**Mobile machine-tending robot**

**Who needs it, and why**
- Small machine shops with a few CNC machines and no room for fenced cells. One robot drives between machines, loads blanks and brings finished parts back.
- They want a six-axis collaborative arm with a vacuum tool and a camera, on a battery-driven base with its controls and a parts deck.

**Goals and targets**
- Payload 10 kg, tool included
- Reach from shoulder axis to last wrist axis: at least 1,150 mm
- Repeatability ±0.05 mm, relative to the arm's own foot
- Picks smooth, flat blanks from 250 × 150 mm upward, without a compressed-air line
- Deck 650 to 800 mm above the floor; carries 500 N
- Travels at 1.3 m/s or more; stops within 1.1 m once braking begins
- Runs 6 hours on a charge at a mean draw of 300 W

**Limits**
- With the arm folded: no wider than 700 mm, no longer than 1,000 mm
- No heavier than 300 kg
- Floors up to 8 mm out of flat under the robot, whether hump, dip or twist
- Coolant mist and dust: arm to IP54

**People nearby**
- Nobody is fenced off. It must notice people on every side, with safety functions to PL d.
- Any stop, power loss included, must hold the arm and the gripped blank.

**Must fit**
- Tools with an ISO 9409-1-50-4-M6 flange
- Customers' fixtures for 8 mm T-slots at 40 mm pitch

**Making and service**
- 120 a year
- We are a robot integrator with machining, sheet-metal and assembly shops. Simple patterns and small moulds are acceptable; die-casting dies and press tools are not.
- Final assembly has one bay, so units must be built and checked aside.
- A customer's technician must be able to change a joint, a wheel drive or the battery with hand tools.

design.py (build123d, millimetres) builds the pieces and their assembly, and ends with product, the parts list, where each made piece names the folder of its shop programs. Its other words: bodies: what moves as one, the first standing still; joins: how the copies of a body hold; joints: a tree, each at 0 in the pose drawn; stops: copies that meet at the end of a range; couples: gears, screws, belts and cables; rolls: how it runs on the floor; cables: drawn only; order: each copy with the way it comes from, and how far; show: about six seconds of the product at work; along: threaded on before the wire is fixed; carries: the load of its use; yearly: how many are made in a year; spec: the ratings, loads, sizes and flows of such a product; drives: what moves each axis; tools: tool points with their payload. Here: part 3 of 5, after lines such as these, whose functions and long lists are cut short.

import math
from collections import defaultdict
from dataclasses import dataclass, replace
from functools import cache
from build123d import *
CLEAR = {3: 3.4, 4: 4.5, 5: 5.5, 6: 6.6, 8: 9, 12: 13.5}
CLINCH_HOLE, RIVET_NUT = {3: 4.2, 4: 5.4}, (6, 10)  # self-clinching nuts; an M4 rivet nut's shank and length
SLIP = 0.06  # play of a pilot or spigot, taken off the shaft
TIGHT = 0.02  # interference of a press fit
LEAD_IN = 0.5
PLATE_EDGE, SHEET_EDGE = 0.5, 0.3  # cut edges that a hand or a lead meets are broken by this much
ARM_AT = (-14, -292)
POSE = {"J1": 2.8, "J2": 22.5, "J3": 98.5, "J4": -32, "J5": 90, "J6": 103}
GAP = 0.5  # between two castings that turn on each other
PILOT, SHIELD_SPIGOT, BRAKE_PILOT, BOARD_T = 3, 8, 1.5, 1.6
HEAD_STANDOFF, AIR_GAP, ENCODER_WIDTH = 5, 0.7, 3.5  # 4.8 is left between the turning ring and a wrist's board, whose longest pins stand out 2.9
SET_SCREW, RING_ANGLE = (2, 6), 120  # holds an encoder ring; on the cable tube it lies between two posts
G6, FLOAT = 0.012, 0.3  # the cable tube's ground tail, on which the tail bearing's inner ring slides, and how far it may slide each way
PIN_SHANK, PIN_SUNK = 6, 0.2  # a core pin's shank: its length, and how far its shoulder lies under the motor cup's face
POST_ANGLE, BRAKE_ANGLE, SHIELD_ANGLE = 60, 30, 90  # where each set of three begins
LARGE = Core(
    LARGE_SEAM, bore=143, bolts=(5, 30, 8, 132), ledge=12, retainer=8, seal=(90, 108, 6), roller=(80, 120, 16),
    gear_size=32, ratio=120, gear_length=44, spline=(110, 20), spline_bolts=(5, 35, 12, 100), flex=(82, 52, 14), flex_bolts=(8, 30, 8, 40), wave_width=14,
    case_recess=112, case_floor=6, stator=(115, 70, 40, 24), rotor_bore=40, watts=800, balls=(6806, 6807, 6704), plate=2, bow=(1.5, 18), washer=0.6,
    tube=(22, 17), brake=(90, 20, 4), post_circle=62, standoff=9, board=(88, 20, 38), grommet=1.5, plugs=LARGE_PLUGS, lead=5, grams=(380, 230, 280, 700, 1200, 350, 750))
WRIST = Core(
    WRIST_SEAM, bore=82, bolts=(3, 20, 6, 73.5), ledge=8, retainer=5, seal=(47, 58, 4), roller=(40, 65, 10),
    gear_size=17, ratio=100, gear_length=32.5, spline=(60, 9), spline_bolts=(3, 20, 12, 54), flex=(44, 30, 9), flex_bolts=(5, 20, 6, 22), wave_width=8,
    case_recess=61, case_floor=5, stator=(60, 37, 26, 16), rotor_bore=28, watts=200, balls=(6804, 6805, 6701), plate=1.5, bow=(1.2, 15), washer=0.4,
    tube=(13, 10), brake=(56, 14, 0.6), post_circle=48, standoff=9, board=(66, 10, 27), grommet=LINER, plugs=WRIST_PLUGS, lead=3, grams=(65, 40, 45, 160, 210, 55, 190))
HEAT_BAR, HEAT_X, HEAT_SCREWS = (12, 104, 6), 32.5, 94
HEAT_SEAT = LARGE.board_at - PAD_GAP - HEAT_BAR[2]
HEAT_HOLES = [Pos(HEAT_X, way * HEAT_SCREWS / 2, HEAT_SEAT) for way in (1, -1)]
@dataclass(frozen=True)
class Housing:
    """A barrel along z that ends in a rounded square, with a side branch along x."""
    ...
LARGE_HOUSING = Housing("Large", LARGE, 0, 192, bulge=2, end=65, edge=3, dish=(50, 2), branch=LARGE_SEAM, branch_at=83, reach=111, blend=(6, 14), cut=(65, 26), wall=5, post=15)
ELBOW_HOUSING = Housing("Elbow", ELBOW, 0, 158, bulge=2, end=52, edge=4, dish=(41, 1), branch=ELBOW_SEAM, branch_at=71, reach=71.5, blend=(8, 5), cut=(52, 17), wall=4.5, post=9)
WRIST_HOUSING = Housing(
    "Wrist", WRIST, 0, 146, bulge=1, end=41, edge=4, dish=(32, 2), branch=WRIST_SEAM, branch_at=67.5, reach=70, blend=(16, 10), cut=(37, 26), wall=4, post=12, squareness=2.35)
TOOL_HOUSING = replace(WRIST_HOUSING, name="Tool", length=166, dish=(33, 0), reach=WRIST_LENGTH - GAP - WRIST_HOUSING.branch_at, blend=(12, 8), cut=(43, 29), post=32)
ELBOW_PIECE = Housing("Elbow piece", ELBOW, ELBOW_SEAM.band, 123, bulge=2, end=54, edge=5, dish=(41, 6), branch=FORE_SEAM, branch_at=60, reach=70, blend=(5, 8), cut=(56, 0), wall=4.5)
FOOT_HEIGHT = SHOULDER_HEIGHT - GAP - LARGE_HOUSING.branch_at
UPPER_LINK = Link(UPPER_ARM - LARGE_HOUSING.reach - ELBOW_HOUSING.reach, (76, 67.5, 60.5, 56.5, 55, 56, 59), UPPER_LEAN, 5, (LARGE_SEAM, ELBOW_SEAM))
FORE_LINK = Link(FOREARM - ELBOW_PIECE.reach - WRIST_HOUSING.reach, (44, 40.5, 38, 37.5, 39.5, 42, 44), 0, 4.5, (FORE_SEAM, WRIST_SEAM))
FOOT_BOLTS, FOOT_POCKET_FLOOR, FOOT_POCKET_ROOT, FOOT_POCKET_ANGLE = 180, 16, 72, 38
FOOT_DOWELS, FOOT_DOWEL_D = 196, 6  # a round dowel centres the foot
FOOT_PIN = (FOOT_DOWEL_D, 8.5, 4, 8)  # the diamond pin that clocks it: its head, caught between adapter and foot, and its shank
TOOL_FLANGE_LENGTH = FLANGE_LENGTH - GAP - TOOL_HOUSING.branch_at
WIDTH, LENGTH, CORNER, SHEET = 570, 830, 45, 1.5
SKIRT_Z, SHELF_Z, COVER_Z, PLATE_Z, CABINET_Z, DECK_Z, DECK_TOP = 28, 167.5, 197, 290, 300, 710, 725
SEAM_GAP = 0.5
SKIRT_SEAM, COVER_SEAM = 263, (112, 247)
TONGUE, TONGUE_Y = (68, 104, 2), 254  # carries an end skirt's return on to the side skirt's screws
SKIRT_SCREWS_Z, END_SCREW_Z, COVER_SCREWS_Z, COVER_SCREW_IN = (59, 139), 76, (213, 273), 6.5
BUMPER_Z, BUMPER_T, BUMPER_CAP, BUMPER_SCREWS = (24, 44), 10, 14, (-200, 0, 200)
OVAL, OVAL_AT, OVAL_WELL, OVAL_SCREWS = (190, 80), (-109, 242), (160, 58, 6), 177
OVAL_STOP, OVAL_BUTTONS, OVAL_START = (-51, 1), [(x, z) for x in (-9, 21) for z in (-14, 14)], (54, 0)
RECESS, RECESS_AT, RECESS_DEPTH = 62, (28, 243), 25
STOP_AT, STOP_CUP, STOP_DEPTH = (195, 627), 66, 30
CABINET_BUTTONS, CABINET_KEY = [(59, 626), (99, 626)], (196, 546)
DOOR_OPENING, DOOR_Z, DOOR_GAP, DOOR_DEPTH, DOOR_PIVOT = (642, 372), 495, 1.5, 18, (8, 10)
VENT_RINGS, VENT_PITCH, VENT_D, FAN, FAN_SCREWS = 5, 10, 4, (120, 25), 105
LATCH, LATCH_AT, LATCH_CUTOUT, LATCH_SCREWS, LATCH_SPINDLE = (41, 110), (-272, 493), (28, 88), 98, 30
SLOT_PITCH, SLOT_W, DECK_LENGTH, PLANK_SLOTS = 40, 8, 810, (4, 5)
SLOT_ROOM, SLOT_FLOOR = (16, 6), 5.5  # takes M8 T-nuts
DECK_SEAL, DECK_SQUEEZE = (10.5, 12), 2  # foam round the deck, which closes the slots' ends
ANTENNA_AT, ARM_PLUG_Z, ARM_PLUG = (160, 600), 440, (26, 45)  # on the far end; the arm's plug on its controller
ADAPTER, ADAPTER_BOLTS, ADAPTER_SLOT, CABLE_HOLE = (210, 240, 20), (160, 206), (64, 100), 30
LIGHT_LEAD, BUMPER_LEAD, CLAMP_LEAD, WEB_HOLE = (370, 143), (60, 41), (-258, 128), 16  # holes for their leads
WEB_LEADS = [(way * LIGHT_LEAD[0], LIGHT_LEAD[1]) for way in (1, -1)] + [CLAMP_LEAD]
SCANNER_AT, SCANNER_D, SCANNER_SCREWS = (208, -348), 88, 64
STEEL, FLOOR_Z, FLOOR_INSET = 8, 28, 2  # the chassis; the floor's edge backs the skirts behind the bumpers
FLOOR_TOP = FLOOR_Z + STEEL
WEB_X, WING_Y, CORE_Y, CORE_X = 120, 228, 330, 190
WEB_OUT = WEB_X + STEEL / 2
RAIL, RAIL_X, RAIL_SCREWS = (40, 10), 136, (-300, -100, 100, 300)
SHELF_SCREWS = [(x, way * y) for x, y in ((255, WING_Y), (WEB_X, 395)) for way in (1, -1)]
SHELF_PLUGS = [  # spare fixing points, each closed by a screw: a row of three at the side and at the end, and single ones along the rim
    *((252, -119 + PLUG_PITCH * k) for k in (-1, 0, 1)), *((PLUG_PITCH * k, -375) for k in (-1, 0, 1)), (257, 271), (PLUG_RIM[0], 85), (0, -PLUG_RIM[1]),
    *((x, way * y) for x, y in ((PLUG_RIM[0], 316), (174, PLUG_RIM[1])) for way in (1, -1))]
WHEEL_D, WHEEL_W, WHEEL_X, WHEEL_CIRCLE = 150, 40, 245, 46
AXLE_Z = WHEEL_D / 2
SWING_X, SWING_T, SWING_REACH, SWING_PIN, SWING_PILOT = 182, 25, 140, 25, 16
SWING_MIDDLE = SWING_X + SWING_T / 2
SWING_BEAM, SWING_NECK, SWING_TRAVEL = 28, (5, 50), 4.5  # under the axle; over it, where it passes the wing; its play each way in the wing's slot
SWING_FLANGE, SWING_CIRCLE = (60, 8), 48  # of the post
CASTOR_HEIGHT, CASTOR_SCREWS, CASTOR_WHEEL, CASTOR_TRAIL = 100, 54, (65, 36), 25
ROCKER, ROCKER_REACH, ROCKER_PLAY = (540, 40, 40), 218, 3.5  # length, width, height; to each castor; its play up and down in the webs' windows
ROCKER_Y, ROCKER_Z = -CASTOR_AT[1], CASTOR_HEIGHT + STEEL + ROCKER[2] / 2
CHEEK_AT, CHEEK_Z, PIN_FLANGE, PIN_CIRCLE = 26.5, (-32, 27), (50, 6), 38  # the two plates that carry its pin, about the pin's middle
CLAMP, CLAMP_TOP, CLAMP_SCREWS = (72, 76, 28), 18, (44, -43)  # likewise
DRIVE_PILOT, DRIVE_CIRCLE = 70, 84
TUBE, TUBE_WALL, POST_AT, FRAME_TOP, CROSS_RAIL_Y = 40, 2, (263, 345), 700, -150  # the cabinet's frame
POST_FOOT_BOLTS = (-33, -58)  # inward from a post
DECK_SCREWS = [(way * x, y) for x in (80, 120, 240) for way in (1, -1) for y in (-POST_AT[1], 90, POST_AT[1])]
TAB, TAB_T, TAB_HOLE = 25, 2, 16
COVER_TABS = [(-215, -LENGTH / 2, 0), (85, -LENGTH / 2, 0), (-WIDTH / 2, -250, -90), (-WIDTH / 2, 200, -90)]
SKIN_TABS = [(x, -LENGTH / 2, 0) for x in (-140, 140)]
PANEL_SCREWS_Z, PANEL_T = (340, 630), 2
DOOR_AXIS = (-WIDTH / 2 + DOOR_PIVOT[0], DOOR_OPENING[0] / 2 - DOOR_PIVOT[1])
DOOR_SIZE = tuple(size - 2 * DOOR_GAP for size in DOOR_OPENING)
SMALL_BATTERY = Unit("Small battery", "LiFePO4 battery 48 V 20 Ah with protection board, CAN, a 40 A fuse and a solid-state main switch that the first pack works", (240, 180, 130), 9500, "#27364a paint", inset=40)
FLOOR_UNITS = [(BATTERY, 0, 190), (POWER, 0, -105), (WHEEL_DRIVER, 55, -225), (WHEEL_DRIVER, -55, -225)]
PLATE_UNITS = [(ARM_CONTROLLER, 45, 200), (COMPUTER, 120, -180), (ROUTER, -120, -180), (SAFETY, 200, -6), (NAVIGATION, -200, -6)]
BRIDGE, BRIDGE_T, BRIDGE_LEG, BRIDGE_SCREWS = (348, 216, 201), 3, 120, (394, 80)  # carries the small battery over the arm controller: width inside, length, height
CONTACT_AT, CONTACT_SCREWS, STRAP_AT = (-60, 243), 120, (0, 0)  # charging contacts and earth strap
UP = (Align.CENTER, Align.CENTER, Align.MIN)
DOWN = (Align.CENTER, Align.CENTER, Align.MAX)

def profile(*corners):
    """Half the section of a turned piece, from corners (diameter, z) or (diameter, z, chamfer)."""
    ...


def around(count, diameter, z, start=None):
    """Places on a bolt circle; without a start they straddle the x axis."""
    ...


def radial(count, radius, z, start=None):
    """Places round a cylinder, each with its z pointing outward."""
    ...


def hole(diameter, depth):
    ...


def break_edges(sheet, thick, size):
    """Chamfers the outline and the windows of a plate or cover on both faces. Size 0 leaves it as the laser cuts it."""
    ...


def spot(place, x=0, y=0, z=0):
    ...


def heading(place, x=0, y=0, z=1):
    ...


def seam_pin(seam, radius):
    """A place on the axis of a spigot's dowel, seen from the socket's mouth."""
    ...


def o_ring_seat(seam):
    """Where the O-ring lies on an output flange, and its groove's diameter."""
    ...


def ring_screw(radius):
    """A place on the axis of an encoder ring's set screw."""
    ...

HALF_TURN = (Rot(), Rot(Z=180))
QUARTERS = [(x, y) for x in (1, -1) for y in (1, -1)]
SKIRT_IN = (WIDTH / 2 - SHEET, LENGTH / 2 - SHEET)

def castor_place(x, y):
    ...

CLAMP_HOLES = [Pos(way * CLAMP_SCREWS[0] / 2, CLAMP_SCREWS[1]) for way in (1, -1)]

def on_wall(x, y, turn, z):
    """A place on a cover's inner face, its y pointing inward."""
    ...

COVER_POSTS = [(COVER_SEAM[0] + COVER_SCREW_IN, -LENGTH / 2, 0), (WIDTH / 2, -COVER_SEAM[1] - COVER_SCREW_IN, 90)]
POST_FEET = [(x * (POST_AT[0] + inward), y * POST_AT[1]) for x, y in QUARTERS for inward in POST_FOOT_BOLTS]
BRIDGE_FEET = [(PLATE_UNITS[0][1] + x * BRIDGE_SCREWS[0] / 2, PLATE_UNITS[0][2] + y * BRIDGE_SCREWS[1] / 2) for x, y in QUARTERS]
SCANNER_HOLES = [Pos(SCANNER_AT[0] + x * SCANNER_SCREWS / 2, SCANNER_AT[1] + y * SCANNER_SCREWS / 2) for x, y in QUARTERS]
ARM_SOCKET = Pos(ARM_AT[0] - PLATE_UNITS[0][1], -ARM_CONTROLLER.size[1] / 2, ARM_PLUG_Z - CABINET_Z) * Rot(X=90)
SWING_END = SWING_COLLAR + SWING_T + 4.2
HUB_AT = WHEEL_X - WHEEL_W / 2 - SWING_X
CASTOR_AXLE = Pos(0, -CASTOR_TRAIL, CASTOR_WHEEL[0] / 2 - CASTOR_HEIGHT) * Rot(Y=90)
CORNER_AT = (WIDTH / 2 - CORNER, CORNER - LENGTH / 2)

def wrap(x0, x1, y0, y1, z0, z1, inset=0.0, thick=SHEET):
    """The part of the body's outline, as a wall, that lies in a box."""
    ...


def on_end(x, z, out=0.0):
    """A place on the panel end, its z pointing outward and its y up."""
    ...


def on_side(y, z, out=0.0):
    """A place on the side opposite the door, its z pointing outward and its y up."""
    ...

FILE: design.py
CORNER_SCREWS = [place for z in COVER_SCREWS_Z for place in (on_end(COVER_POSTS[0][0], z), on_side(COVER_POSTS[1][1], z))]


def make_corner_cover(edge=SHEET_EDGE):
    with BuildPart() as cover:
        add(wrap(COVER_SEAM[0] + SEAM_GAP / 2, WIDTH, -LENGTH, -COVER_SEAM[1] - SEAM_GAP / 2, COVER_Z, PLATE_Z))
        break_edges(cover, SHEET, edge)
        with Locations(CORNER_SCREWS):
            hole(CLEAR[4], SHEET)
    return cover.part

def make_tab(height=TAB, width=30, nuts=()):
    """An angle that stands on z = 0 with its back at y = 0"""
    with BuildPart() as tab:
        with BuildSketch(Plane.YZ) as section:
            Polygon((0, 0), (TAB, 0), (TAB, TAB_T), (TAB_T, TAB_T), (TAB_T, height), (0, height), align=None)
            fillet(section.vertices().sort_by_distance((TAB_T, TAB_T, 0))[0], TAB_T)
            fillet(section.vertices().sort_by_distance((0, 0, 0))[0], 2 * TAB_T)
        extrude(amount=width / 2, both=True)
        with Locations((0, TAB_HOLE, TAB_T)):
            hole(CLINCH_HOLE[4], TAB_T)
        for z in nuts:
            with Locations(Pos(Z=z) * Rot(X=90)):
                hole(CLINCH_HOLE[4], TAB_T)
    return tab.part


def make_cover_post():
    return make_tab(PLATE_Z - COVER_Z - 5, 20, [PLATE_Z - z for z in COVER_SCREWS_Z])


STOP_WELL = 12


def make_button_panel():
    """z = 0 is the cover's face."""
    length, width, depth = OVAL_WELL
    with BuildPart() as panel:
        with BuildSketch():
            SlotOverall(*OVAL)
        extrude(amount=2.5)
        chamfer(panel.edges().group_by(Axis.Z)[-1], 1)
        with BuildSketch():
            SlotOverall(length + 6, width + 6)
        extrude(amount=-depth - 3)
        with Locations(OVAL_STOP):
            Cylinder(27, STOP_WELL + 3, align=DOWN)
        for z, grown in ((2.5, 3), (-depth, 0)):
            with BuildSketch(Plane.XY.offset(z)):
                SlotOverall(length + grown, width + grown)
        loft(mode=Mode.SUBTRACT)
        with Locations(OVAL_STOP):
            hole(48, STOP_WELL)
        with Locations(OVAL_STOP, OVAL_START):
            hole(22.5, STOP_WELL + 3)
        with Locations(OVAL_BUTTONS):
            hole(16.5, depth + 3)
        with Locations([(way * OVAL_SCREWS / 2, 0, 2.5) for way in (1, -1)]):
            hole(3.6, 2.5)
    return panel.part


def make_socket_recess():
    """z = 0 is the cover's inner face."""
    depth = RECESS_DEPTH - SHEET
    with BuildPart() as recess:
        Box(RECESS + 14, RECESS + 14, 2.5, align=DOWN)
        Box(RECESS + 5, RECESS + 5, depth + 3, align=DOWN)
        Box(RECESS, RECESS, depth, align=DOWN, mode=Mode.SUBTRACT)
        hole(22.5, depth + 3)
    return recess.part


def make_stop_cup():
    """z = 0 is the skin's face."""
    with BuildPart() as cup:
        revolve(profile(
            (STOP_CUP - 2.5, 0), (STOP_CUP - 0.5, 0), (STOP_CUP - 0.5, -SHEET), (STOP_CUP + 12, -SHEET), (STOP_CUP + 12, -4), (STOP_CUP + 1, -4), (55, -STOP_DEPTH - 3),
            (22.5, -STOP_DEPTH - 3), (22.5, -STOP_DEPTH), (50, -STOP_DEPTH)), Axis.Z)
    return cup.part


STOP_BODY, BUTTON_BODY, SOCKET_BODY, PANEL_THREAD = 45, 28, 30, 12


def panel_shank(d, length):
    """The threaded neck and the contacts behind a panel's face."""
    return (d, 0), (d, -PANEL_THREAD), (d - 2, -PANEL_THREAD), (d - 2, -length, 1), (0, -length)


def make_stop_button(head):
    with BuildPart() as button:
        revolve(profile((0, 22), (head, 22, 2), (head, 9), (24, 9), (24, 5), (29, 5), (29, 0), *panel_shank(22, STOP_BODY)), Axis.Z)
    return button.part


def make_push_button(d):
    with BuildPart() as button:
        revolve(profile((0, 4), (d - 5, 4, 0.6), (d - 5, 2.5), (d - 4, 2.5), (d - 4, 3), (d + 2.5, 3, 1), (d + 2.5, 0), *panel_shank(d, BUTTON_BODY)), Axis.Z)
    return button.part


def make_charging_socket():
    with BuildPart() as socket:
        revolve(profile((0, 20), (26, 20, 1.5), (26, 10), (23, 10), (23, 0), *panel_shank(22, SOCKET_BODY)), Axis.Z)
        with BuildSketch():
            RectangleRounded(34, 34, 3)
        extrude(amount=3)
    return socket.part


def make_charging_contacts():
    """Two contact plates on an insulating block"""
    with BuildPart() as block:
        Box(CONTACT_SCREWS + 20, 44, 8, align=UP)
        with GridLocations(60, 0, 2, 1):
            Box(44, 32, 10, align=UP)
        with Locations([Pos(way * CONTACT_SCREWS / 2) * Rot(X=180) for way in (1, -1)]):
            hole(4, 7.2)
    return block.part


SCANNER_BODY = PLATE_Z - COVER_Z - 4


def make_scanner():
    """It hangs from z = 0, with its window in the slit."""
    bottom = SHELF_Z + SHEET + 1 - PLATE_Z
    with BuildPart() as scanner:
        with BuildSketch():
            RectangleRounded(90, 90, 12)
        extrude(amount=-SCANNER_BODY)
        revolve(profile((0, -SCANNER_BODY), (SCANNER_D - 6, -SCANNER_BODY), (SCANNER_D - 14, bottom + 5), (SCANNER_D, bottom + 5), (SCANNER_D, bottom, 1), (0, bottom)), Axis.Z)
        with GridLocations(SCANNER_SCREWS, SCANNER_SCREWS, 2, 2):
            hole(4, 10)
    return scanner.part


# ================================================================ cabinet
POST_Z = CABINET_Z + STEEL
POST_LENGTH, END_RAIL = FRAME_TOP - TUBE - POST_Z, 2 * POST_AT[0] + TUBE
SIDE_RAIL, SIDE_RAIL_X = 2 * POST_AT[1] - TUBE, 240
CROSS_RAIL = 2 * SIDE_RAIL_X - TUBE
DECK_WIDTH = SLOT_PITCH * (2 * PLANK_SLOTS[0] + PLANK_SLOTS[1])
ARM_BOLTS = [(x * ADAPTER_BOLTS[0] / 2, ARM_AT[1] + y * ADAPTER_BOLTS[1] / 2) for x, y in QUARTERS]


def make_tube(length, holes):
    """Square tube along z, with holes (diameter, z) in its +x wall"""
    with BuildPart() as tube:
        with BuildSketch():
            RectangleRounded(TUBE, TUBE, 2 * TUBE_WALL)
            RectangleRounded(TUBE - 2 * TUBE_WALL, TUBE - 2 * TUBE_WALL, TUBE_WALL, mode=Mode.SUBTRACT)
        extrude(amount=length / 2, both=True)
        for d, z in holes:
            with Locations(Pos(TUBE / 2, 0, z) * Rot(Y=90)):
                hole(d, TUBE_WALL)
    return tube.part


def make_post():
    return make_tube(POST_LENGTH, [(RIVET_NUT[0], z - POST_Z - POST_LENGTH / 2) for z in PANEL_SCREWS_Z])


def make_frame_rail(length):
    """Its hole is a vent for welding."""
    return make_tube(length, [(5, 0)])


def make_post_foot():
    with BuildPart() as foot:
        with BuildSketch():
            with Locations((TUBE / 2 - 46, 0)):
                RectangleRounded(92, TUBE + 6, 3)
            with Locations([(inward, 0) for inward in POST_FOOT_BOLTS]):
                Circle(CLEAR[8] / 2, mode=Mode.SUBTRACT)
        extrude(amount=STEEL / 2, both=True)
    return foot.part


def make_deck_frame():
    """Carries the planks and, on its solid end, the arm"""
    with BuildPart() as frame:
        with BuildSketch() as outline:
            Rectangle(DECK_WIDTH - 10, 2 * POST_AT[1] + TUBE - 10)
            with Locations((0, -DECK_LENGTH / 2 + 28)):
                Rectangle(2 * WEB_X, 60)
            fillet(outline.vertices(), 5)
            for y0, y1 in ((CROSS_RAIL_Y + 15, 75), (105, POST_AT[1] - 15)):
                with Locations((0, (y0 + y1) / 2)):
                    RectangleRounded(2 * SIDE_RAIL_X - 30, y1 - y0, 15, mode=Mode.SUBTRACT)
            for d, places in ((4, DECK_SCREWS), (8, ARM_BOLTS), (CABLE_HOLE, [ARM_AT])):
                with Locations(places):
                    Circle(d / 2, mode=Mode.SUBTRACT)
        extrude(amount=(DECK_Z - FRAME_TOP) / 2, both=True)
    return frame.part


def make_hinge_lug():
    """About the door's axis"""
    with BuildPart() as lug:
        with BuildSketch():
            back = SIDE_RAIL / 2 - DOOR_AXIS[1]
            Polygon((-6, -10), (12, -10), (12, back), (-6, back), align=None)
            Circle(5 / 2, mode=Mode.SUBTRACT)
        extrude(amount=STEEL / 2, both=True)
    return lug.part


KEEPER = (20, 60)  # stops the door, and the latch's cam goes behind it


def make_keeper():
    with BuildPart() as keeper:
        with BuildSketch() as outline:
            Rectangle(*KEEPER)
            fillet(outline.vertices().group_by(Axis.X)[-1], 5)
        extrude(amount=STEEL / 2, both=True)
    return keeper.part


def make_skin(edge=SHEET_EDGE):
    """One sheet round the door side and both ends."""
    with BuildPart() as skin:
        add(wrap(-WIDTH, WIDTH, -LENGTH, LENGTH, CABINET_Z, DECK_TOP - SHEET))
        with Locations((WIDTH / 2, 0, CABINET_Z)):
            Box(10, LENGTH - 2 * CORNER, DECK_TOP, align=UP, mode=Mode.SUBTRACT)
        with Locations((-WIDTH / 2, 0, DOOR_Z)):
            Box(10, *DOOR_OPENING, mode=Mode.SUBTRACT)
        break_edges(skin, SHEET, edge)
        for d, places in ((STOP_CUP, [STOP_AT]), (16.3, CABINET_BUTTONS), (22.3, [CABINET_KEY])):
            with Locations([on_end(*place) for place in places]):
                hole(d, SHEET)
        with Locations(HALF_TURN[1] * on_end(*ANTENNA_AT)):
            hole(16.3, SHEET)
    return skin.part


def make_rim(edge=SHEET_EDGE):
    with BuildPart() as rim:
        with BuildSketch():
            RectangleRounded(WIDTH, LENGTH, CORNER)
            Rectangle(DECK_WIDTH + 1, DECK_LENGTH + 1, mode=Mode.SUBTRACT)
        extrude(amount=SHEET / 2, both=True)
        break_edges(rim, SHEET, edge)
    return rim.part


def make_deck_seal():
    """As stuck under the rim, before the planks squeeze it; its top is z = 0"""
    width, thick = DECK_SEAL
    opening = (DECK_WIDTH - 2 * DECK_SQUEEZE, DECK_LENGTH - 2 * DECK_SQUEEZE)
    with BuildPart() as seal:
        with BuildSketch():
            RectangleRounded(WIDTH - 2 * SHEET, LENGTH - 2 * SHEET, CORNER - SHEET)
            Rectangle(opening[0] + 2 * width, LENGTH, mode=Mode.INTERSECT)
            Rectangle(*opening, mode=Mode.SUBTRACT)
        extrude(amount=-thick)
    return seal.part


PANEL_SCREWS = [on_side(way * POST_AT[1], z) for way in (1, -1) for z in PANEL_SCREWS_Z]


def make_service_panel(edge=SHEET_EDGE):
    """Closes the far side, and lets the fan's air out"""
    with BuildPart() as panel:
        add(wrap(0, WIDTH, CORNER_AT[1] + SEAM_GAP, -CORNER_AT[1] - SEAM_GAP, CABINET_Z + SEAM_GAP, DECK_TOP - SHEET - SEAM_GAP, 0, PANEL_T))
        with BuildSketch(Plane(on_side(0, 590))):
            with GridLocations(90, 12, 3, 7):
                SlotOverall(75, 5)
        extrude(amount=-PANEL_T, mode=Mode.SUBTRACT)
        break_edges(panel, PANEL_T, edge)
        with Locations(PANEL_SCREWS):
            hole(CLEAR[4], PANEL_T)
    return panel.part


DOOR = Rot(Z=180) * on_side(0, DOOR_Z)
DOOR_LATCH = Pos(-LATCH_AT[0], LATCH_AT[1] - DOOR_Z)
DOOR_RELIEF = 2 * SHEET + 0.5


def door_sheet():
    """The door's face with its openings; its x points toward the latch, and its y up."""
    with BuildSketch() as sheet:
        Rectangle(*(size - 4 * SHEET for size in DOOR_SIZE))
        Circle(VENT_D / 2, mode=Mode.SUBTRACT)
        for k in range(1, VENT_RINGS + 1):
            with PolarLocations(k * VENT_PITCH, 6 * k, 90):
                Circle(VENT_D / 2, mode=Mode.SUBTRACT)
        with GridLocations(FAN_SCREWS, FAN_SCREWS, 2, 2):
            Circle(CLEAR[4] / 2, mode=Mode.SUBTRACT)
        with Locations(DOOR_LATCH):
            Rectangle(*LATCH_CUTOUT, mode=Mode.SUBTRACT)
            with GridLocations(0, LATCH_SCREWS, 1, 2):
                Circle(CLEAR[3] / 2, mode=Mode.SUBTRACT)
    return sheet.sketch


def make_door(edge=SHEET_EDGE):
    """A pan with four flanges; its face is z = 0."""
    with BuildPart() as door:
        extrude(door_sheet(), amount=-SHEET)
        for k in range(4):
            half, run = DOOR_SIZE[k % 2] / 2, DOOR_SIZE[1 - k % 2] / 2 - DOOR_RELIEF
            with BuildSketch(Plane(Rot(Z=90 * k) * Location(Plane.XZ))) as section:
                Polygon((half - 2 * SHEET, 0), (half, 0), (half, -DOOR_DEPTH), (half - SHEET, -DOOR_DEPTH), (half - SHEET, -SHEET), (half - 2 * SHEET, -SHEET), align=None)
                fillet(section.vertices().sort_by_distance((half - SHEET, -SHEET, 0))[0], SHEET - 0.001)
                fillet(section.vertices().sort_by_distance((half, 0, 0))[0], 2 * SHEET - 0.001)
            extrude(amount=run, both=True)
        break_edges(door, SHEET, edge)
        with Locations([Pos(-DOOR_AXIS[1], way * DOOR_SIZE[1] / 2, -DOOR_PIVOT[0]) * Rot(X=-way * 90) for way in (1, -1)]):
            hole(6.2, SHEET)
    return door.part


PIVOT_SHOULDERS = {"Lower": 16, "Upper": 5}


def make_pivot_screw(shoulder):
    """Shoulder screw 6 with an M5 end; its head bears at z = 0."""
    with BuildPart() as screw:
        revolve(profile((0, 4), (9.5, 4, 0.4), (9.5, 0), (6, 0), (6, -shoulder), (5, -shoulder), (5, -shoulder - 7.5, LEAD_IN), (0, -shoulder - 7.5)), Axis.Z)
        with BuildSketch(Plane.XY.offset(4)):
            RegularPolygon(1.5, 6, major_radius=False)
        extrude(amount=-2.5, mode=Mode.SUBTRACT)
    return screw.part


def make_fan():
    side, depth = FAN
    with BuildPart() as fan:
        with BuildSketch():
            RectangleRounded(side, side, 6)
            Circle(side / 2 - 3, mode=Mode.SUBTRACT)
            Circle(21)
        extrude(amount=-depth)
        with Locations((0, 0, 2 - depth)):
            Box(side - 4, 5, 2, align=DOWN)
            Box(5, side - 4, 2, align=DOWN)
        with Locations([place * Rot(X=35) for place in around(7, 74, -11)]):
            Box(36, 22, 1.2)
        with GridLocations(FAN_SCREWS, FAN_SCREWS, 2, 2):
            hole(CLEAR[4], depth)
    return fan.part


GUARD_T = 1.6


def make_fan_guard():
    """Rings of wire on two bars"""
    with BuildPart() as guard:
        with BuildSketch():
            for radius in range(56, 10, -7):
                Circle(radius)
                Circle(radius - GUARD_T, mode=Mode.SUBTRACT)
            with PolarLocations(0, 2, 45, 180):
                Rectangle(FAN_SCREWS * math.sqrt(2), GUARD_T)
            with GridLocations(FAN_SCREWS, FAN_SCREWS, 2, 2):
                Circle(4.5)
                Circle(CLEAR[4] / 2, mode=Mode.SUBTRACT)
        extrude(amount=-GUARD_T)
    return guard.part


CAM_AT, CAM_T = DOOR_DEPTH + STEEL + 0.7, 4  # the cam clears the keeper by more than the door's fold scatters


def make_latch():
    """Flush latch; its bezel lies on z = 0."""
    with BuildPart() as latch:
        Box(*LATCH, 4.5, align=UP)
        chamfer(latch.edges().group_by(Axis.Z)[-1], 1)
        Box(LATCH_CUTOUT[0] - 0.6, LATCH_CUTOUT[1] - 0.6, CAM_AT - 0.2, align=DOWN)
        with BuildSketch(Plane.XY.offset(4.5)):
            with Locations((0, -12)):
                SlotOverall(66, 27, rotation=90)
                SlotOverall(63, 24, rotation=90, mode=Mode.SUBTRACT)
            with Locations((0, 45)):
                Rectangle(26, 2)
        extrude(amount=-0.6, mode=Mode.SUBTRACT)
        with Locations((0, LATCH_SPINDLE, 4.5)):
            hole(12.1, 40)
            hole(16.1, 3)
        with Locations([Pos(0, way * LATCH_SCREWS / 2) * Rot(X=180) for way in (1, -1)]):
            hole(3, 4.1)
    return latch.part


def make_latch_spindle():
    with BuildPart() as spindle:
        revolve(profile((0, 4.5), (16, 4.5, 0.4), (16, 1.55), (12, 1.55), (12, -CAM_AT), (0, -CAM_AT)), Axis.Z)
        with Locations((0, 0, -CAM_AT)):
            Box(8, 8, CAM_T - 0.1, align=DOWN)
        with Locations((0, 0, 4.5)):
            Box(2, 9, 6, mode=Mode.SUBTRACT)
        with Locations(Pos(Z=0.1 - CAM_AT - CAM_T) * Rot(X=180)):
            hole(5, 9)
    return spindle.part


def make_latch_cam():
    with BuildPart() as cam:
        with BuildSketch():
            with Locations((16, 0)):
                SlotOverall(52, 20)
            Rectangle(8.2, 8.2, mode=Mode.SUBTRACT)
        extrude(amount=CAM_T / 2, both=True)
    return cam.part


def plank_section(slots):
    """Seen from its end, with its underside on y = 0."""
    height = DECK_TOP - DECK_Z
    with BuildSketch() as section:
        Rectangle(slots * SLOT_PITCH, height, align=(Align.CENTER, Align.MIN))
        with Locations((0, SLOT_FLOOR)), GridLocations(SLOT_PITCH, 0, slots, 1):
            Rectangle(*SLOT_ROOM, align=(Align.CENTER, Align.MIN), mode=Mode.SUBTRACT)
            Rectangle(SLOT_W, height, align=(Align.CENTER, Align.MIN), mode=Mode.SUBTRACT)
        with Locations((0, height / 2)), GridLocations(SLOT_PITCH, 0, slots - 1, 1):
            Rectangle(17, height - 7, mode=Mode.SUBTRACT)
    return section.sketch


PLANK_X = (DECK_WIDTH - PLANK_SLOTS[0] * SLOT_PITCH) / 2


def make_plank(middle):
    at, slots = (0, PLANK_SLOTS[1]) if middle else (PLANK_X, PLANK_SLOTS[0])
    with BuildPart() as plank:
        extrude(Plane.XZ * plank_section(slots), amount=DECK_LENGTH / 2, both=True)
        with Locations([(x - at, y, SLOT_FLOOR) for x, y in DECK_SCREWS if abs(x - at) < slots * SLOT_PITCH / 2]):
            hole(CLEAR[4], SLOT_FLOOR)
        if middle:
            for d, places in ((CLEAR[8], ARM_BOLTS), (CABLE_HOLE, [ARM_AT])):
                with Locations([(x, y, DECK_TOP - DECK_Z) for x, y in places]):
                    hole(d, DECK_TOP - DECK_Z)
    return plank.part


ADAPTER_SEAT, ADAPTER_WASHER = 10, (8.4, 15, 1.6)  # the slots' depth; ISO 7092


def make_adapter(edge=PLATE_EDGE):
    """Its top is z = 0, about the arm's axis."""
    width, length, thick = ADAPTER
    near, far = ADAPTER_SLOT
    with BuildPart() as adapter:
        with BuildSketch():
            RectangleRounded(width, length, 4)
        extrude(amount=-thick)
        with BuildSketch():
            with GridLocations(near + far - 4, ADAPTER_BOLTS[1], 2, 2):
                SlotOverall(far - near + 8, ADAPTER_WASHER[1] + 0.5)
        extrude(amount=-ADAPTER_SEAT, mode=Mode.SUBTRACT)
        if edge:
            faces = adapter.faces().filter_by(Plane.XY).sort_by(Axis.Z)
            chamfer(faces[0].edges() + faces[-1].edges(), edge)
        with Locations([(x - ARM_AT[0], y - ARM_AT[1]) for x, y in ARM_BOLTS]):  # round, so that each washer bears all round
            hole(CLEAR[8], thick)
        hole(CABLE_HOLE, thick)
        with Locations(around(4, FOOT_BOLTS, 0)):
            hole(8, thick)
        for place, d in zip(around(2, FOOT_DOWELS, 0, 0), (FOOT_DOWEL_D, FOOT_PIN[2])):
            with Locations(place):
                hole(d - TIGHT, thick)
    return adapter.part


# ================================================================ where each copy goes, and in what order
PLACES, BODIES = defaultdict(list), defaultdict(list, base=[])
JOINS, ORDER, JOINTS, DRIVES, COUPLES, STOPS, WHEELS, CABLES = ([] for _ in range(8))
SCREW_NAMES = {"ISO4762": "Cap screw", "ISO7380": "Button screw", "ISO10642": "Countersunk screw"}
ABOVE, BELOW, HERE = (0, 0, 1), (0, 0, -1), Pos()


def copy(piece, place, body):
    PLACES[piece].append(place)
    BODIES[body].append(name := f"{piece}-{len(PLACES[piece])}")
    return name


class Bench:
    """Assembly steps. Each piece comes from a side of its own frame; a named bench is built aside and then fitted as one."""

    def __init__(self, body, name=None):
        self.body, self.name, self.steps = body, name, [] if name else ORDER

    def step(self, names, place, side, travel):
        self.steps.append({"put": names, "from": heading(place, *side), "travel": travel} if self.steps else {"put": names})
        return names

    def put(self, piece, place=HERE, side=ABOVE, travel=300, body=None, **joins):
        """One copy; a word such as press=other joins it."""
        name = self.step([copy(piece, place, body or self.body)], place, side, travel)[0]
        for how, others in joins.items():
            JOINS.extend([name, other, how] for other in ([others] if isinstance(others, str) else others))
        return name

    def put_all(self, piece, places, side=ABOVE, travel=300, body=None):
        """Copies that come the same way go in together."""
        ways = defaultdict(list)
        for place in places:
            ways[tuple(round(v, 3) for v in heading(place))].append(place)
        return [name for same in ways.values() for name in self.step([copy(piece, place, body or self.body) for place in same], same[0], side, travel)]

    def round_corner(self, *moves):
        """The last step's way goes on with these moves before it is out in the open."""
        step = self.steps[-1]
        travel = step.pop("travel")
        step["path"] = [[round(v * travel, 3) for v in step.pop("from")], *map(list, moves)]

    def put_unit(self, parts, side=ABOVE, travel=300):
        """The parts (piece, place, body) of one bought unit."""
        return self.step([copy(*part) for part in parts], parts[0][1], side, travel)

    def screws(self, size, length, places, standard="ISO4762", body=None):
        return self.put_all(f"{SCREW_NAMES[standard]} M{size}x{length}", places, ABOVE, length + 8, body)

    def fit(self, group, place=HERE, side=ABOVE, travel=300):
        ORDER.append({"group": group.name, "steps": group.steps})
        self.step(["@" + group.name], place, side, travel)

    def stretch(self, piece, place, body):
        """A rubber ring is stretched over the piece and let go in its groove, which is listed as opened"""
        self.steps.append({"put": [copy(piece, place, body)], "in_place": "opened"})


def hinge(name, on, moves, place, **more):
    JOINTS.append({"name": name, "type": "hinge", "on": on, "moves": moves, "at": spot(place), "axis": heading(place), **more})


def flipped(places):
    return [place * Rot(X=180) for place in places]


def within(frame, places):
    return [frame * place for place in places]


def mount(bench, unit, place):
    bench.put(unit.name, place)
    bench.screws(unit.screw, 10, [place * Pos(x, y, 3) for x, y in unit.holes])


def panel_part(bench, piece, d, place, thick):
    """A button or socket from the front, and its nut from behind."""
    bench.put(piece, place, travel=60)
    bench.put(f"Panel nut M{d}", place * Pos(Z=-thick) * Rot(X=180), travel=STOP_BODY)


line = Bench("base")
ACROSS = Location(Plane.YZ)

# ---------------------------------------------------------------- chassis: MIG fillet welds
floor, webs, slotted = line.put("Floor", Pos(Z=FLOOR_Z + STEEL / 2)), [], {}
for x in (1, -1):
    web = line.put("Web", Pos(x * WEB_X) * ACROSS, (0, 1, 0), weld=floor)
    _, slotted[x] = (line.put(piece, Pos(0, y * WING_Y) * HALF_TURN[x < 0] * Rot(X=90), (0, 1, 0), weld=[floor, web]) for piece, y in (("Wing", -1), ("Slotted wing", 1)))
    line.put("Rail", Pos(x * RAIL_X, 0, PLATE_Z - RAIL[1] / 2), weld=web)
    webs.append(web)
PIVOT = Pos(0, ROCKER_Y, ROCKER_Z) * Rot(X=90)  # the cross rocker's; its z points to the panel end
for way in (1, -1):
    line.put("Cheek", PIVOT * Pos(Z=way * CHEEK_AT), (0, 1, 0), weld=webs)
for x, web in zip((1, -1), webs):
    for y, z in WEB_LEADS:
        line.put("Web grommet", Pos(x * WEB_OUT, y, z) * Rot(Y=90 * x), travel=20, press=web)

# ---------------------------------------------------------------- running gear
def add_castor(x, y, body):
    """Two of its screws pass through the swing arm or the cross rocker too."""
    k = QUARTERS.index((x, y)) + 1
    top, fork, roller = castor_place(x, y) * Pos(Z=CASTOR_HEIGHT), f"castor fork {k}", f"castor wheel {k}"
    plate = top if y > 0 else top * Rot(Z=45)
    line.put("Castor pad", plate * Pos(Z=STEEL / 2), BELOW, 110, body)
    parts = line.put_unit([("Castor top", plate, body), ("Castor fork", top, fork), ("Castor wheel", top * CASTOR_AXLE, roller)], BELOW, 110)
    through = (35, AXLE_Z + SWING_NECK[1] - CASTOR_HEIGHT) if y > 0 else (55, STEEL + ROCKER[2])
    for (length, seat), way in (((16, STEEL), 1), (through, -1)):
        line.screws(6, length, [plate * Pos(way * (x if y > 0 else dy) * CASTOR_SCREWS / 2, dy * CASTOR_SCREWS / 2, seat) for dy in (1, -1)], body=body)
    hinge(f"castor swivel {k}", body, fork, top * Pos(Z=-20), holds_by="load")  # the floor turns it
    hinge(roller, fork, roller, top * CASTOR_AXLE)
    WHEELS.append([roller, parts[2]])


SWING_ANGLE = round(math.degrees(math.atan(SWING_TRAVEL / (WING_Y + STEEL / 2 - SWING_REACH))) - 0.05, 2)
for x, side in ((-1, "left"), (1, "right")):
    swing, wheel = f"{side} swing arm", f"{side} wheel"
    outward = Pos(0, 0, AXLE_Z) * Rot(Z=90 - 90 * x) * ACROSS
    pivot, drive = Pos(0, SWING_REACH) * outward, outward * Pos(Z=SWING_X)
    line.put("Swing post", pivot * Pos(Z=WEB_OUT))
    line.screws(6, 16, within(pivot, around(4, SWING_CIRCLE, WEB_OUT + SWING_FLANGE[1])))
    unit = Bench(swing, f"{side} drive unit")
    arm = unit.put("Swing arm", Pos(x * SWING_MIDDLE - SWING_T / 2, 0, AXLE_Z) * ACROSS)
    for place in (pivot * Pos(Z=SWING_X) * Rot(X=180), pivot * Pos(Z=SWING_X + SWING_T)):
        unit.put("Swing bush", place, travel=30, press=arm)
    motor = unit.put_unit([("Wheel drive", drive, swing), ("Wheel drive output", drive, wheel)], BELOW)
    unit.screws(5, 30, within(drive, around(6, DRIVE_CIRCLE, SWING_T, 0)))
    tread = unit.put_unit([("Wheel hub", drive * Pos(Z=HUB_AT), wheel), ("Wheel tread", drive * Pos(Z=HUB_AT), wheel)])[1]
    unit.screws(6, 16, within(drive, around(6, WHEEL_CIRCLE, HUB_AT + 8)), body=wheel)
    line.fit(unit, outward)
    line.put("Swing washer", pivot * Pos(Z=WEB_OUT + SWING_END), travel=90)
    line.screws(6, 16, [pivot * Pos(Z=WEB_OUT + SWING_END + 3)])
    hinge(swing, "base", swing, Pos(x * SWING_MIDDLE, SWING_REACH, AXLE_Z) * ACROSS, range=[-SWING_ANGLE, SWING_ANGLE], holds_by="load")  # the floor sets it
    hinge(wheel, swing, wheel, Pos(x * WHEEL_X, 0, AXLE_Z) * ACROSS)
    STOPS += [{"joint": swing, "at": way * SWING_ANGLE, "between": [arm, slotted[x]]} for way in (-1, 1)]
    DRIVES.append({"joint": wheel, "by": motor, "rated": 22, "peak": 60, "speed": 1150, "brake": True})
    WHEELS.append([wheel, tread])
    add_castor(x, 1, swing)

beam = Bench("cross rocker", "cross rocker")
rocker = beam.put("Cross rocker", PIVOT)
for turn in (Rot(), Rot(X=180)):
    beam.put("Swing bush", PIVOT * turn * Pos(Z=ROCKER[1] / 2), travel=30, press=rocker)
line.fit(beam, PIVOT, (1, 0, 0), WIDTH)
pin_seat = PIVOT * Pos(Z=CHEEK_AT + STEEL / 2)
line.put("Rocker pin", pin_seat, travel=100)
line.screws(5, 12, within(pin_seat, around(2, PIN_CIRCLE, PIN_FLANGE[1], 0)))
for x in (1, -1):
    seat = Pos(x * WEB_OUT, ROCKER_Y, ROCKER_Z) * HALF_TURN[x < 0] * ACROSS
    line.put("Rocker clamp", seat, travel=170)
    line.screws(6, 30, [seat * place * Pos(Z=CLAMP[2] - 6.2) for place in CLAMP_HOLES])
    add_castor(x, -1, "cross rocker")
ROCKER_ANGLE = round(math.degrees(math.atan(ROCKER_PLAY / WEB_OUT)) - 0.05, 2)
hinge("cross rocker", "base", "cross rocker", PIVOT, range=[-ROCKER_ANGLE, ROCKER_ANGLE], holds_by="load")  # the floor sets it while the clamps are open
STOPS += [{"joint": "cross rocker", "at": way * ROCKER_ANGLE, "between": [rocker, webs[0]]} for way in (-1, 1)]

# ---------------------------------------------------------------- electrics and covers of the base
for unit, x, y in FLOOR_UNITS:
    mount(line, unit, Pos(x, y, FLOOR_TOP))
line.put("Earth strap", Pos(*STRAP_AT, FLOOR_Z), BELOW)
line.screws(4, 8, [Pos(*STRAP_AT, FLOOR_Z - 2) * Rot(X=180)], "ISO7380")

for turn, end in zip(HALF_TURN, ("near", "far")):
    skirt = Bench("base", f"{end} skirt")
    sheet = skirt.put("End skirt", turn)
    for x in (1, -1):
        place = turn * Pos(x * (SKIRT_IN[0] - TONGUE[2] / 2), -WING_Y, sum(SKIRT_SCREWS_Z) / 2) * HALF_TURN[1] * ACROSS
        skirt.put("Skirt tongue", place, (0, 0, x), 20, weld=sheet)  # spot welded
    for x, hand in ((1, "Right"), (-1, "Left")):
        lens = skirt.put(f"{hand} light lens", turn, (-x, 1, 0), 30, glue=sheet)
        skirt.put("Light strip", turn * Pos(x * CORNER_AT[0], CORNER_AT[1], LIGHT_LEAD[1]) * Rot(Z=45 * x - 45), (-1, 1, 0), 30, glue=lens)
    caps = [turn * Pos(x * (WIDTH + BUMPER_T + 1) / 2, -SKIRT_SEAM - BUMPER_CAP / 2, sum(BUMPER_Z) / 2) for x in (1, -1)]
    skirt.put_unit([("Bumper", turn, "base"), *(("Bumper cap", place, "base") for place in caps)], (0, -1, 0))
    skirt.screws(4, 6, flipped(turn * on_end(x, sum(BUMPER_Z) / 2, -SHEET) for x in BUMPER_SCREWS), "ISO7380")
    line.fit(skirt, turn, (0, -1, 0))
    line.screws(4, 8, [turn * on_end(x * WEB_X, END_SCREW_Z) for x in (1, -1)], "ISO7380")
for turn, side in zip(HALF_TURN, ("right", "left")):
    shelf = Bench("base", f"{side} shelf")
    sheet = shelf.put("Shelf", turn * Pos(Z=SHELF_Z + SHEET / 2))
    for x, y in SHELF_PLUGS:
        shelf.put("Clinch nut M3", turn * Pos(x, y, SHELF_Z) * Rot(X=180), travel=10, press=sheet)
    shelf.screws(3, 5, [turn * Pos(x, y, SHELF_Z + SHEET) for x, y in SHELF_PLUGS], "ISO7380")
    line.fit(shelf, turn, travel=8)
    line.round_corner(spot(turn, WIDTH))
    line.screws(4, 8, [turn * Pos(x, y, SHELF_Z + SHEET) for x, y in SHELF_SCREWS], "ISO7380")
    line.put("Side skirt", turn, (1, 0, 0))
    line.screws(4, 10, [turn * on_side(y * WING_Y, z) for y in (1, -1) for z in SKIRT_SCREWS_Z], "ISO7380")

lid = Bench("base", "top plate")
lid.put("Top plate", Pos(Z=(PLATE_Z + CABINET_Z) / 2))
for turn in HALF_TURN:
    for place in (turn * on_wall(*post, PLATE_Z) * Rot(Y=180) for post in COVER_POSTS):
        post = lid.put("Cover post", place)
        lid.screws(4, 10, [place * Pos(0, TAB_HOLE, TAB_T)], "ISO7380")
        for z in COVER_SCREWS_Z:
            lid.put("Clinch nut M4", place * Pos(0, TAB_T, PLATE_Z - z) * Rot(X=-90), travel=10, press=post)
    lid.put("Scanner", turn * Pos(*SCANNER_AT, PLATE_Z), BELOW)
    lid.screws(4, 16, [turn * place * Pos(Z=CABINET_Z) for place in SCANNER_HOLES], "ISO10642")
line.fit(lid)
line.screws(8, 20, [Pos(x * RAIL_X, y, CABINET_Z) for x in (1, -1) for y in RAIL_SCREWS], "ISO10642")

# The long covers are screwed from inside the cabinet, and slide off endwise. With them, the skirts and the shelves off,
# the battery slides out at the far end, and the power unit and the wheel drivers are lifted out over the cross rocker.
for turn, name in zip(HALF_TURN, ("Panel cover", "Far cover")):
    cover = Bench("base", name.lower())
    sheet = cover.put(name, turn)
    tabs = [turn * on_wall(*tab, PLATE_Z) * Rot(Y=180) for tab in COVER_TABS]
    for place in tabs:
        tab = cover.put("Tab", place, (0, 1, 0), 40, weld=sheet)  # spot welded
        cover.put("Clinch nut M4", place * Pos(0, TAB_HOLE, TAB_T), travel=10, press=tab)
    if name == "Panel cover":
        oval = on_end(*OVAL_AT)
        for x in (1, -1):
            cover.put("Clinch nut M3", oval * Pos(x * OVAL_SCREWS / 2, 0, -SHEET) * Rot(X=180), travel=10, press=sheet)
        cover.put("Button panel", oval)
        cover.screws(3, 6, [oval * Pos(x * OVAL_SCREWS / 2, 0, 2.5) for x in (1, -1)], "ISO7380")
        panel_part(cover, "Base stop button", 22, oval * Pos(*OVAL_STOP, -STOP_WELL), 3)
        panel_part(cover, "Large button", 22, oval * Pos(*OVAL_START, -OVAL_WELL[2]), 3)
        for x, z in OVAL_BUTTONS:
            panel_part(cover, "Small button", 16, oval * Pos(x, z, -OVAL_WELL[2]), 3)
        cover.put("Socket recess", on_end(*RECESS_AT, -SHEET), BELOW, 40, glue=sheet)
        panel_part(cover, "Charging socket", 22, on_end(*RECESS_AT, -RECESS_DEPTH), 3)
    else:
        contacts = turn * on_end(*CONTACT_AT)
        cover.put("Charging contacts", contacts)
        cover.screws(4, 8, flipped(contacts * Pos(x * CONTACT_SCREWS / 2, 0, -SHEET) for x in (1, -1)), "ISO7380")
    line.fit(cover, turn, (0, -1, 0), LENGTH)
    line.screws(4, 16, flipped(place * Pos(0, TAB_HOLE, PLATE_Z - CABINET_Z) for place in tabs))
for turn in HALF_TURN:
    line.put("Corner cover", turn, (1, -1, 0))
    line.screws(4, 6, within(turn, CORNER_SCREWS), "ISO7380")

# ---------------------------------------------------------------- cabinet
for unit, x, y in PLATE_UNITS:
    mount(line, unit, Pos(x, y, CABINET_Z))
line.put("Arm plug", Pos(*PLATE_UNITS[0][1:], CABINET_Z) * ARM_SOCKET, travel=30)
stand, bridge_at = Bench("base", "battery bridge"), Pos(*PLATE_UNITS[0][1:], CABINET_Z)
bridge = stand.put("Battery bridge", bridge_at)
for x, y in SMALL_BATTERY.holes:
    stand.put("Clinch nut M4", bridge_at * Pos(x, y, BRIDGE[2] - BRIDGE_T) * Rot(X=180), travel=10, press=bridge)
line.fit(stand, bridge_at)
line.screws(6, 10, [Pos(x, y, CABINET_Z + BRIDGE_T) for x, y in BRIDGE_FEET])
mount(line, SMALL_BATTERY, bridge_at * Pos(Z=BRIDGE[2]))
frame, rail_z = Bench("base", "cabinet frame"), FRAME_TOP - TUBE / 2  # MIG welded in a jig
end_rails = [frame.put("End rail", Pos(0, y * POST_AT[1], rail_z) * Rot(Y=90), (1, 0, 0)) for y in (1, -1)]
side_rails = [frame.put("Side rail", Pos(x * SIDE_RAIL_X, 0, rail_z) * Rot(Z=90) * Rot(Y=90), (1, 0, 0), weld=end_rails) for x in (1, -1)]
frame.put("Cross rail", Pos(0, CROSS_RAIL_Y, rail_z) * Rot(Y=90), (1, 0, 0), weld=side_rails)
posts = {}
for x, y in QUARTERS:
    at = Pos(x * POST_AT[0], y * POST_AT[1])
    posts[x, y] = frame.put("Post", at * Pos(Z=POST_Z + POST_LENGTH / 2), BELOW, weld=end_rails[y < 0])
    frame.put("Post foot", at * Pos(Z=POST_Z - STEEL / 2) * HALF_TURN[x < 0], BELOW, weld=posts[x, y])
deck = frame.put("Deck frame", Pos(Z=(FRAME_TOP + DECK_Z) / 2), weld=[*end_rails, *side_rails])
lug_z = DOOR_Z + DOOR_SIZE[1] / 2 + DOOR_GAP
lug = frame.put("Hinge lug", Pos(*DOOR_AXIS, lug_z + STEEL / 2), (-1, 0, 0), weld=end_rails[0])
keeper = frame.put("Keeper", Pos(DOOR_DEPTH + (STEEL - WIDTH) / 2, (KEEPER[0] - SIDE_RAIL) / 2, LATCH_AT[1] + LATCH_SPINDLE) * ACROSS, BELOW, 60, weld=posts[-1, -1])
grommet = frame.put("Deck grommet", Pos(*ARM_AT, FRAME_TOP) * Rot(X=180), travel=60, press=deck)
for place, post in zip(PANEL_SCREWS, (posts[1, y] for y in (1, -1) for _ in PANEL_SCREWS_Z)):  # set with a flush head; the bulge behind the wall is left out
    frame.put("Rivet nut M4", place * Pos(Z=-PANEL_T - RIVET_NUT[1]), travel=20, crimp=post)
line.fit(frame, travel=450)
for x, y in POST_FEET:
    line.screws(8, 16, [Pos(x, y, POST_Z)])
    line.round_corner((0, math.copysign(100, y), 0))

hood = Bench("base", "cabinet skin")
skin = hood.put("Skin")
tabs = [turn * on_wall(*tab, CABINET_Z) for turn in HALF_TURN for tab in SKIN_TABS]
for place in tabs:
    hood.put("Tab", place, BELOW, 40, weld=skin)  # spot welded
rim = hood.put("Rim", Pos(Z=DECK_TOP - SHEET / 2), weld=skin)  # TIG welded and ground flush
hood.put("Deck seal", Pos(Z=DECK_TOP - SHEET), BELOW, 450, glue=rim)  # self-adhesive
panel_part(hood, "Antenna", 16, HALF_TURN[1] * on_end(*ANTENNA_AT), SHEET)
hood.put("Stop cup", on_end(*STOP_AT), BELOW, 50, glue=skin)
line.fit(hood, travel=450)
line.screws(4, 10, [place * Pos(0, TAB_HOLE, TAB_T) for place in tabs], "ISO7380")
for button in (("Cabinet stop button", 22, on_end(*STOP_AT, -STOP_DEPTH), 3), ("Large button", 22, on_end(*CABINET_KEY), SHEET), *(("Small button", 16, on_end(*at), SHEET) for at in CABINET_BUTTONS)):
    panel_part(line, *button)
    line.round_corner((0, 150, 0), (WIDTH / 2, 0, 0))

leaf, spindle = Bench("door", "door"), DOOR * DOOR_LATCH * Pos(0, LATCH_SPINDLE)
door = leaf.put("Door", DOOR)
leaf.put("Fan", DOOR * Pos(Z=-SHEET), BELOW)
leaf.put("Fan guard", DOOR * Pos(Z=-SHEET - FAN[1]), BELOW)
fan_screws = [DOOR * Pos(x * FAN_SCREWS / 2, y * FAN_SCREWS / 2) for x, y in QUARTERS]
leaf.screws(4, 35, fan_screws, "ISO7380")
leaf.put_all("Lock nut M4", flipped(place * Pos(Z=-SHEET - FAN[1] - GUARD_T) for place in fan_screws), travel=20)
latch = leaf.put_unit([("Latch", DOOR * DOOR_LATCH, "door"), ("Latch spindle", spindle, "latch")])
leaf.screws(3, 5, flipped(DOOR * DOOR_LATCH * Pos(0, y * LATCH_SCREWS / 2, -SHEET) for y in (1, -1)), "ISO7380")
line.fit(leaf, DOOR)
line.put("Pivot spacer", Pos(*DOOR_AXIS, CABINET_Z), (1, 0, 0), 25)
line.round_corner((0, -40, 0), (0, 0, 250), (0, 40, 0), (WIDTH, 0, 0))  # past the small battery
for (which, shoulder), place, travel in zip(PIVOT_SHOULDERS.items(), (Pos(*DOOR_AXIS, CABINET_Z), Pos(*DOOR_AXIS, lug_z) * Rot(X=180)), (250, 50)):
    line.put(f"{which} pivot screw", place * Pos(Z=shoulder), travel=travel)
    line.round_corner((WIDTH + 20, 0, 0))
line.put("Latch cam", spindle * Pos(Z=-CAM_AT - CAM_T / 2), BELOW, 20, "latch")
line.put("Washer M5", spindle * Pos(Z=-CAM_AT - CAM_T) * Rot(X=180), travel=20, body="latch")
line.screws(5, 8, [spindle * Pos(Z=-CAM_AT - CAM_T - 1) * Rot(X=180)], body="latch")
hinge("door", "base", "door", Pos(*DOOR_AXIS, DOOR_Z) * Rot(X=180), range=[0, 102], after={"latch": 90}, holds_by="hand")
hinge("latch", "door", "latch", spindle, range=[0, 90], holds_by=latch)
STOPS += [{"joint": "door", "at": 0, "between": [door, keeper]}, {"joint": "door", "at": 102, "between": [door, skin]}]  # the wire stay comes taut just short of the skin and takes the load

line.put("Service panel", side=(1, 0, 0))
line.screws(4, 12, PANEL_SCREWS, "ISO7380")
plank = line.put("Middle plank", Pos(Z=DECK_Z), press=grommet)
for x in (PLANK_X, -PLANK_X):
    line.put("Side plank", Pos(x, 0, DECK_Z), glue=plank)  # a bead of sealant closes the seam
line.screws(4, 12, [Pos(x, y, DECK_Z + SLOT_FLOOR) for x, y in DECK_SCREWS])

# ---------------------------------------------------------------- arm: the frame of each casting, from the foot outward
FOOT = Pos(*ARM_AT, DECK_TOP + ADAPTER[2])
TOP_OF_FOOT = FOOT * Pos(Z=FOOT_HEIGHT)
J1 = TOP_OF_FOOT * Pos(Z=GAP) * Rot(Z=POSE["J1"])
J2 = J1 * LARGE_HOUSING.mouth * Pos(Z=GAP) * Rot(Z=180 - POSE["J2"])
UPPER = J2 * LARGE_HOUSING.mouth
J3 = UPPER * UPPER_LINK.far * ELBOW_HOUSING.mouth.inverse()
PIECE = J3 * Pos(Z=-GAP) * Rot(X=180) * Rot(Z=180 + POSE["J3"])
FORE = PIECE * ELBOW_PIECE.mouth
J4 = FORE * FORE_LINK.far * WRIST_HOUSING.mouth.inverse()
J5 = J4 * Pos(Z=-GAP) * Rot(Z=180 + POSE["J4"]) * WRIST_HOUSING.mouth.inverse()
J6 = J5 * Pos(Z=-GAP) * Rot(Z=POSE["J5"]) * TOOL_HOUSING.mouth.inverse()
TOOL = J6 * Pos(Z=-GAP - TOOL_FLANGE_LENGTH) * Rot(Z=POSE["J6"])


@dataclass(frozen=True)
class Joint:
    name: str
    housing: Housing
    frame: Location
    socket: Location  # the mouth that its output flange enters
    body: str  # of the housing
    output: str  # of the output flange
    travel: tuple
    rated: float
    peak: float
    speed: float

    carried = property(lambda j: j.housing is LARGE_HOUSING)  # these housings turn about their own flanges


def about(zero, swing=360):
    return -swing - zero, swing - zero


AXES = {j.name: j for j in (
    Joint("J1", LARGE_HOUSING, J1, TOP_OF_FOOT, "shoulder", "base", about(POSE["J1"]), 280, 450, 120),
    Joint("J2", LARGE_HOUSING, J2, J1 * LARGE_HOUSING.mouth, "upper arm", "shoulder", about(-POSE["J2"]), 280, 450, 120),
    Joint("J3", ELBOW_HOUSING, J3, PIECE * Rot(X=180), "upper arm", "forearm", about(-POSE["J3"], 160), 130, 200, 180),
    Joint("J4", WRIST_HOUSING, J4, J5 * WRIST_HOUSING.mouth, "forearm", "wrist 1", about(POSE["J4"]), 48, 70, 180),
    Joint("J5", WRIST_HOUSING, J5, J6 * TOOL_HOUSING.mouth, "wrist 1", "wrist 2", about(POSE["J5"]), 48, 70, 180),
    Joint("J6", TOOL_HOUSING, J6, TOOL * Pos(Z=TOOL_FLANGE_LENGTH), "wrist 2", "tool", about(POSE["J6"]), 48, 70, 180))}


def add_pin(bench, seam, mouth, spigot):
    bench.put(f"Dowel {seam.pin}x{seam.pin_length}", mouth * seam_pin(seam, seam.socket / 2 - seam.pin_depth), travel=30, press=spigot)


def add_link(piece, link, frame, body, bench=line):
    tube = Bench(body, f"{body} tube")
    name = tube.put(piece, frame)
    for seam, end in zip(link.ends, (frame, frame * link.far)):
        add_pin(tube, seam, end, name)
    bench.fit(tube, frame)
    close_seam(link.ends[0], frame, body, bench=bench)


def build_module(j):
    """Puts one joint together on the bench."""
    h, at, out, spin = j.housing, j.frame, j.socket * Pos(Z=GAP), f"{j.name} rotor"
    c = h.core
    size = c.name

    def bearing(bench, ball, z, inner, outer, side):
        return bench.put_unit([(f"Bearing {ball.number} {which} ring", at * Pos(Z=z), body) for which, body in (("inner", inner), ("outer", outer))], side)

    rotor = Bench(spin, spin)
    shaft = rotor.put(f"{size} rotor shaft", at)
    magnets = rotor.put(f"{size} rotor", at * Pos(Z=c.stack_at), glue=shaft)
    JOINS.append([bearing(rotor, c.rear, c.shield_at, spin, j.body, ABOVE)[0], shaft, "press"])
    JOINS.append([bearing(rotor, c.tail, c.tail_at, j.output, spin, ABOVE)[1], shaft, "press"])  # its seals keep the gear's grease from brake and encoders

    core = Bench(j.body, f"{j.name} core")
    cup = core.put(f"{size} motor cup", at)
    stator = core.put(f"{size} stator", at, glue=cup)
    # The pilots alone centre circular spline and gear case; the pin clocks them, and lets their holes lie 0.075 nearer or farther.
    core.put(f"{size} diamond pin", at * Pos(c.spline_bolts[3] / 2, 0, c.gear_end + PIN_SUNK) * Rot(X=180), travel=40, press=cup)
    JOINS.append([bearing(core, c.front, c.front_at, spin, j.body, BELOW)[0], shaft, "press"])  # an anvil backs its inner ring while the shaft is pressed in
    core.fit(rotor, at)
    core.put(f"{size} wave washer", at * Pos(Z=c.shield_at + c.rear.width))
    core.put(f"{size} rear shield", at)
    core.screws(3, 8, within(at, radial(3, c.cup_d / 2 - 0.15, c.cup_end - 4.6, SHIELD_ANGLE)), "ISO10642")
    core.put_unit([(f"{size} {part}", at * Pos(Z=c.brake_at), body) for part, body in (("brake", j.body), ("brake disc", spin), ("brake hub", spin))])
    core.screws(3, 16, within(at, around(3, c.post_circle, c.brake_at + 10, BRAKE_ANGLE)))
    core.put(f"{size} motor encoder ring", at * Pos(Z=c.brake_end + 0.5), body=spin)
    core.put("Set screw", at * Pos(Z=c.brake_end + 0.5) * ring_screw(c.flat - SLIP / 2), travel=25, body=spin)
    core.put(f"{size} bearing plate", at * Pos(Z=c.gear_end), BELOW)  # crown toward the bearing
    _, flexspline, wave = core.put_unit([(f"{size} circular spline", at, j.body), (f"{size} flexspline", out, j.output), (f"{size} wave generator", at, spin)], BELOW)
    JOINS.append([wave, shaft, "press"])  # the flat drives
    core.put(f"{size} gear case", at, BELOW)
    core.screws(*c.spline_bolts[:2], flipped(within(at, around(*c.spline_bolts[2:], c.spline_at - c.case_floor))))
    core.put(f"{size} inner retainer", out, BELOW, body=j.output)
    for which, body in (("inner", j.output), ("outer", j.body)):
        core.put(f"{size} {which} shim", at * Pos(Z=c.roller_end), BELOW, body=body)
    core.put_unit([(f"{size} main bearing inner ring", at * Pos(Z=c.retainer), j.output), (f"{size} main bearing outer ring", at * Pos(Z=c.retainer), j.body)], BELOW)

    module = Bench(j.body, f"{j.name} module")
    housing = module.put(f"{h.name} housing", at)
    module.put(f"{h.name} gasket", at * Location(h.cap_plane), glue=housing)  # self-adhesive
    module.put(f"Dowel {c.dowel}x{4 * c.dowel}", at * Pos(c.bolts[3] / 2, 0, c.ledge_at - 2 * c.dowel), BELOW, 60, press=housing)
    module.fit(core, at, BELOW)  # the motor's lead points rearward, and goes through the ledge first
    retainer = module.put(f"{size} outer retainer", at, BELOW)
    module.screws(*c.bolts[:2], flipped(within(at, around(*c.bolts[2:], c.bolts[0] + 0.2))))
    module.put(f"{size} shaft seal", at, BELOW, press=retainer)
    output = Bench(j.output, f"{j.name} output")
    flange = output.put(f"{size} output flange", out)
    tube = output.put(f"{size} cable tube", out, press=flange)
    add_pin(output, c.seam, j.socket, flange)
    output.put(f"{size} cable bush", out * Pos(Z=c.flange_floor) * Rot(X=180), press=tube)
    output.stretch(f"{size} O-ring", out * Pos(Z=o_ring_seat(c.seam)[0]), j.output)
    module.fit(output, at, BELOW)
    module.screws(*c.flex_bolts[:2], flipped(within(out, around(*c.flex_bolts[2:], c.flange_floor))), body=j.output)
    module.put_all(f"Standoff M3x{HEAD_STANDOFF}", within(at, around(3, c.post_circle, c.brake_end, POST_ANGLE)))
    module.put(f"{size} read head", at * Pos(Z=c.head_at))
    module.put_all(f"Standoff M3x{c.standoff}", within(at, around(3, c.post_circle, c.head_at + BOARD_T, POST_ANGLE)))
    encoder = at * Pos(Z=c.ring_at) * Rot(Z=RING_ANGLE)
    module.put(f"{size} output encoder ring", encoder, body=j.output)
    module.put("Set screw", encoder * ring_screw((c.tail.bore - G6) / 2), travel=25, body=j.output)
    if c is LARGE:
        bar = module.put("Heat bar", at * Pos(HEAT_X, 0, HEAT_SEAT))  # on heat paste
        module.screws(4, 12, [at * place * Pos(Z=HEAT_BAR[2]) for place in HEAT_HOLES])
        module.put("Heat pad", at * Pos(HEAT_X, 0, HEAT_SEAT + HEAT_BAR[2]), glue=bar)  # self-adhesive
    kind, seat = "Wrist" if c is WRIST else "Large", at * Pos(Z=c.board_at)
    module.put(f"{kind} board grommet", seat, travel=20, press=module.put(f"{kind} driver board", seat))
    module.put_all(f"Standoff M3x{h.post}", within(at, around(3, c.post_circle, c.board_top, POST_ANGLE)))

    hinge(j.name, *((j.output, j.body) if j.carried else (j.body, j.output)), at * Pos(Z=c.retainer + c.roller[2] / 2), range=list(j.travel))
    hinge(spin, j.body, spin, at * Pos(Z=c.floor_end))
    COUPLES.append({"follows": spin, "drive": j.name, "ratio": c.ratio if j.carried else -c.ratio, "between": [wave, flexspline], "unit": True})
    DRIVES.append({"joint": j.name, "by": [stator, magnets], "rated": j.rated, "peak": j.peak, "speed": j.speed, "brake": True})
    return module
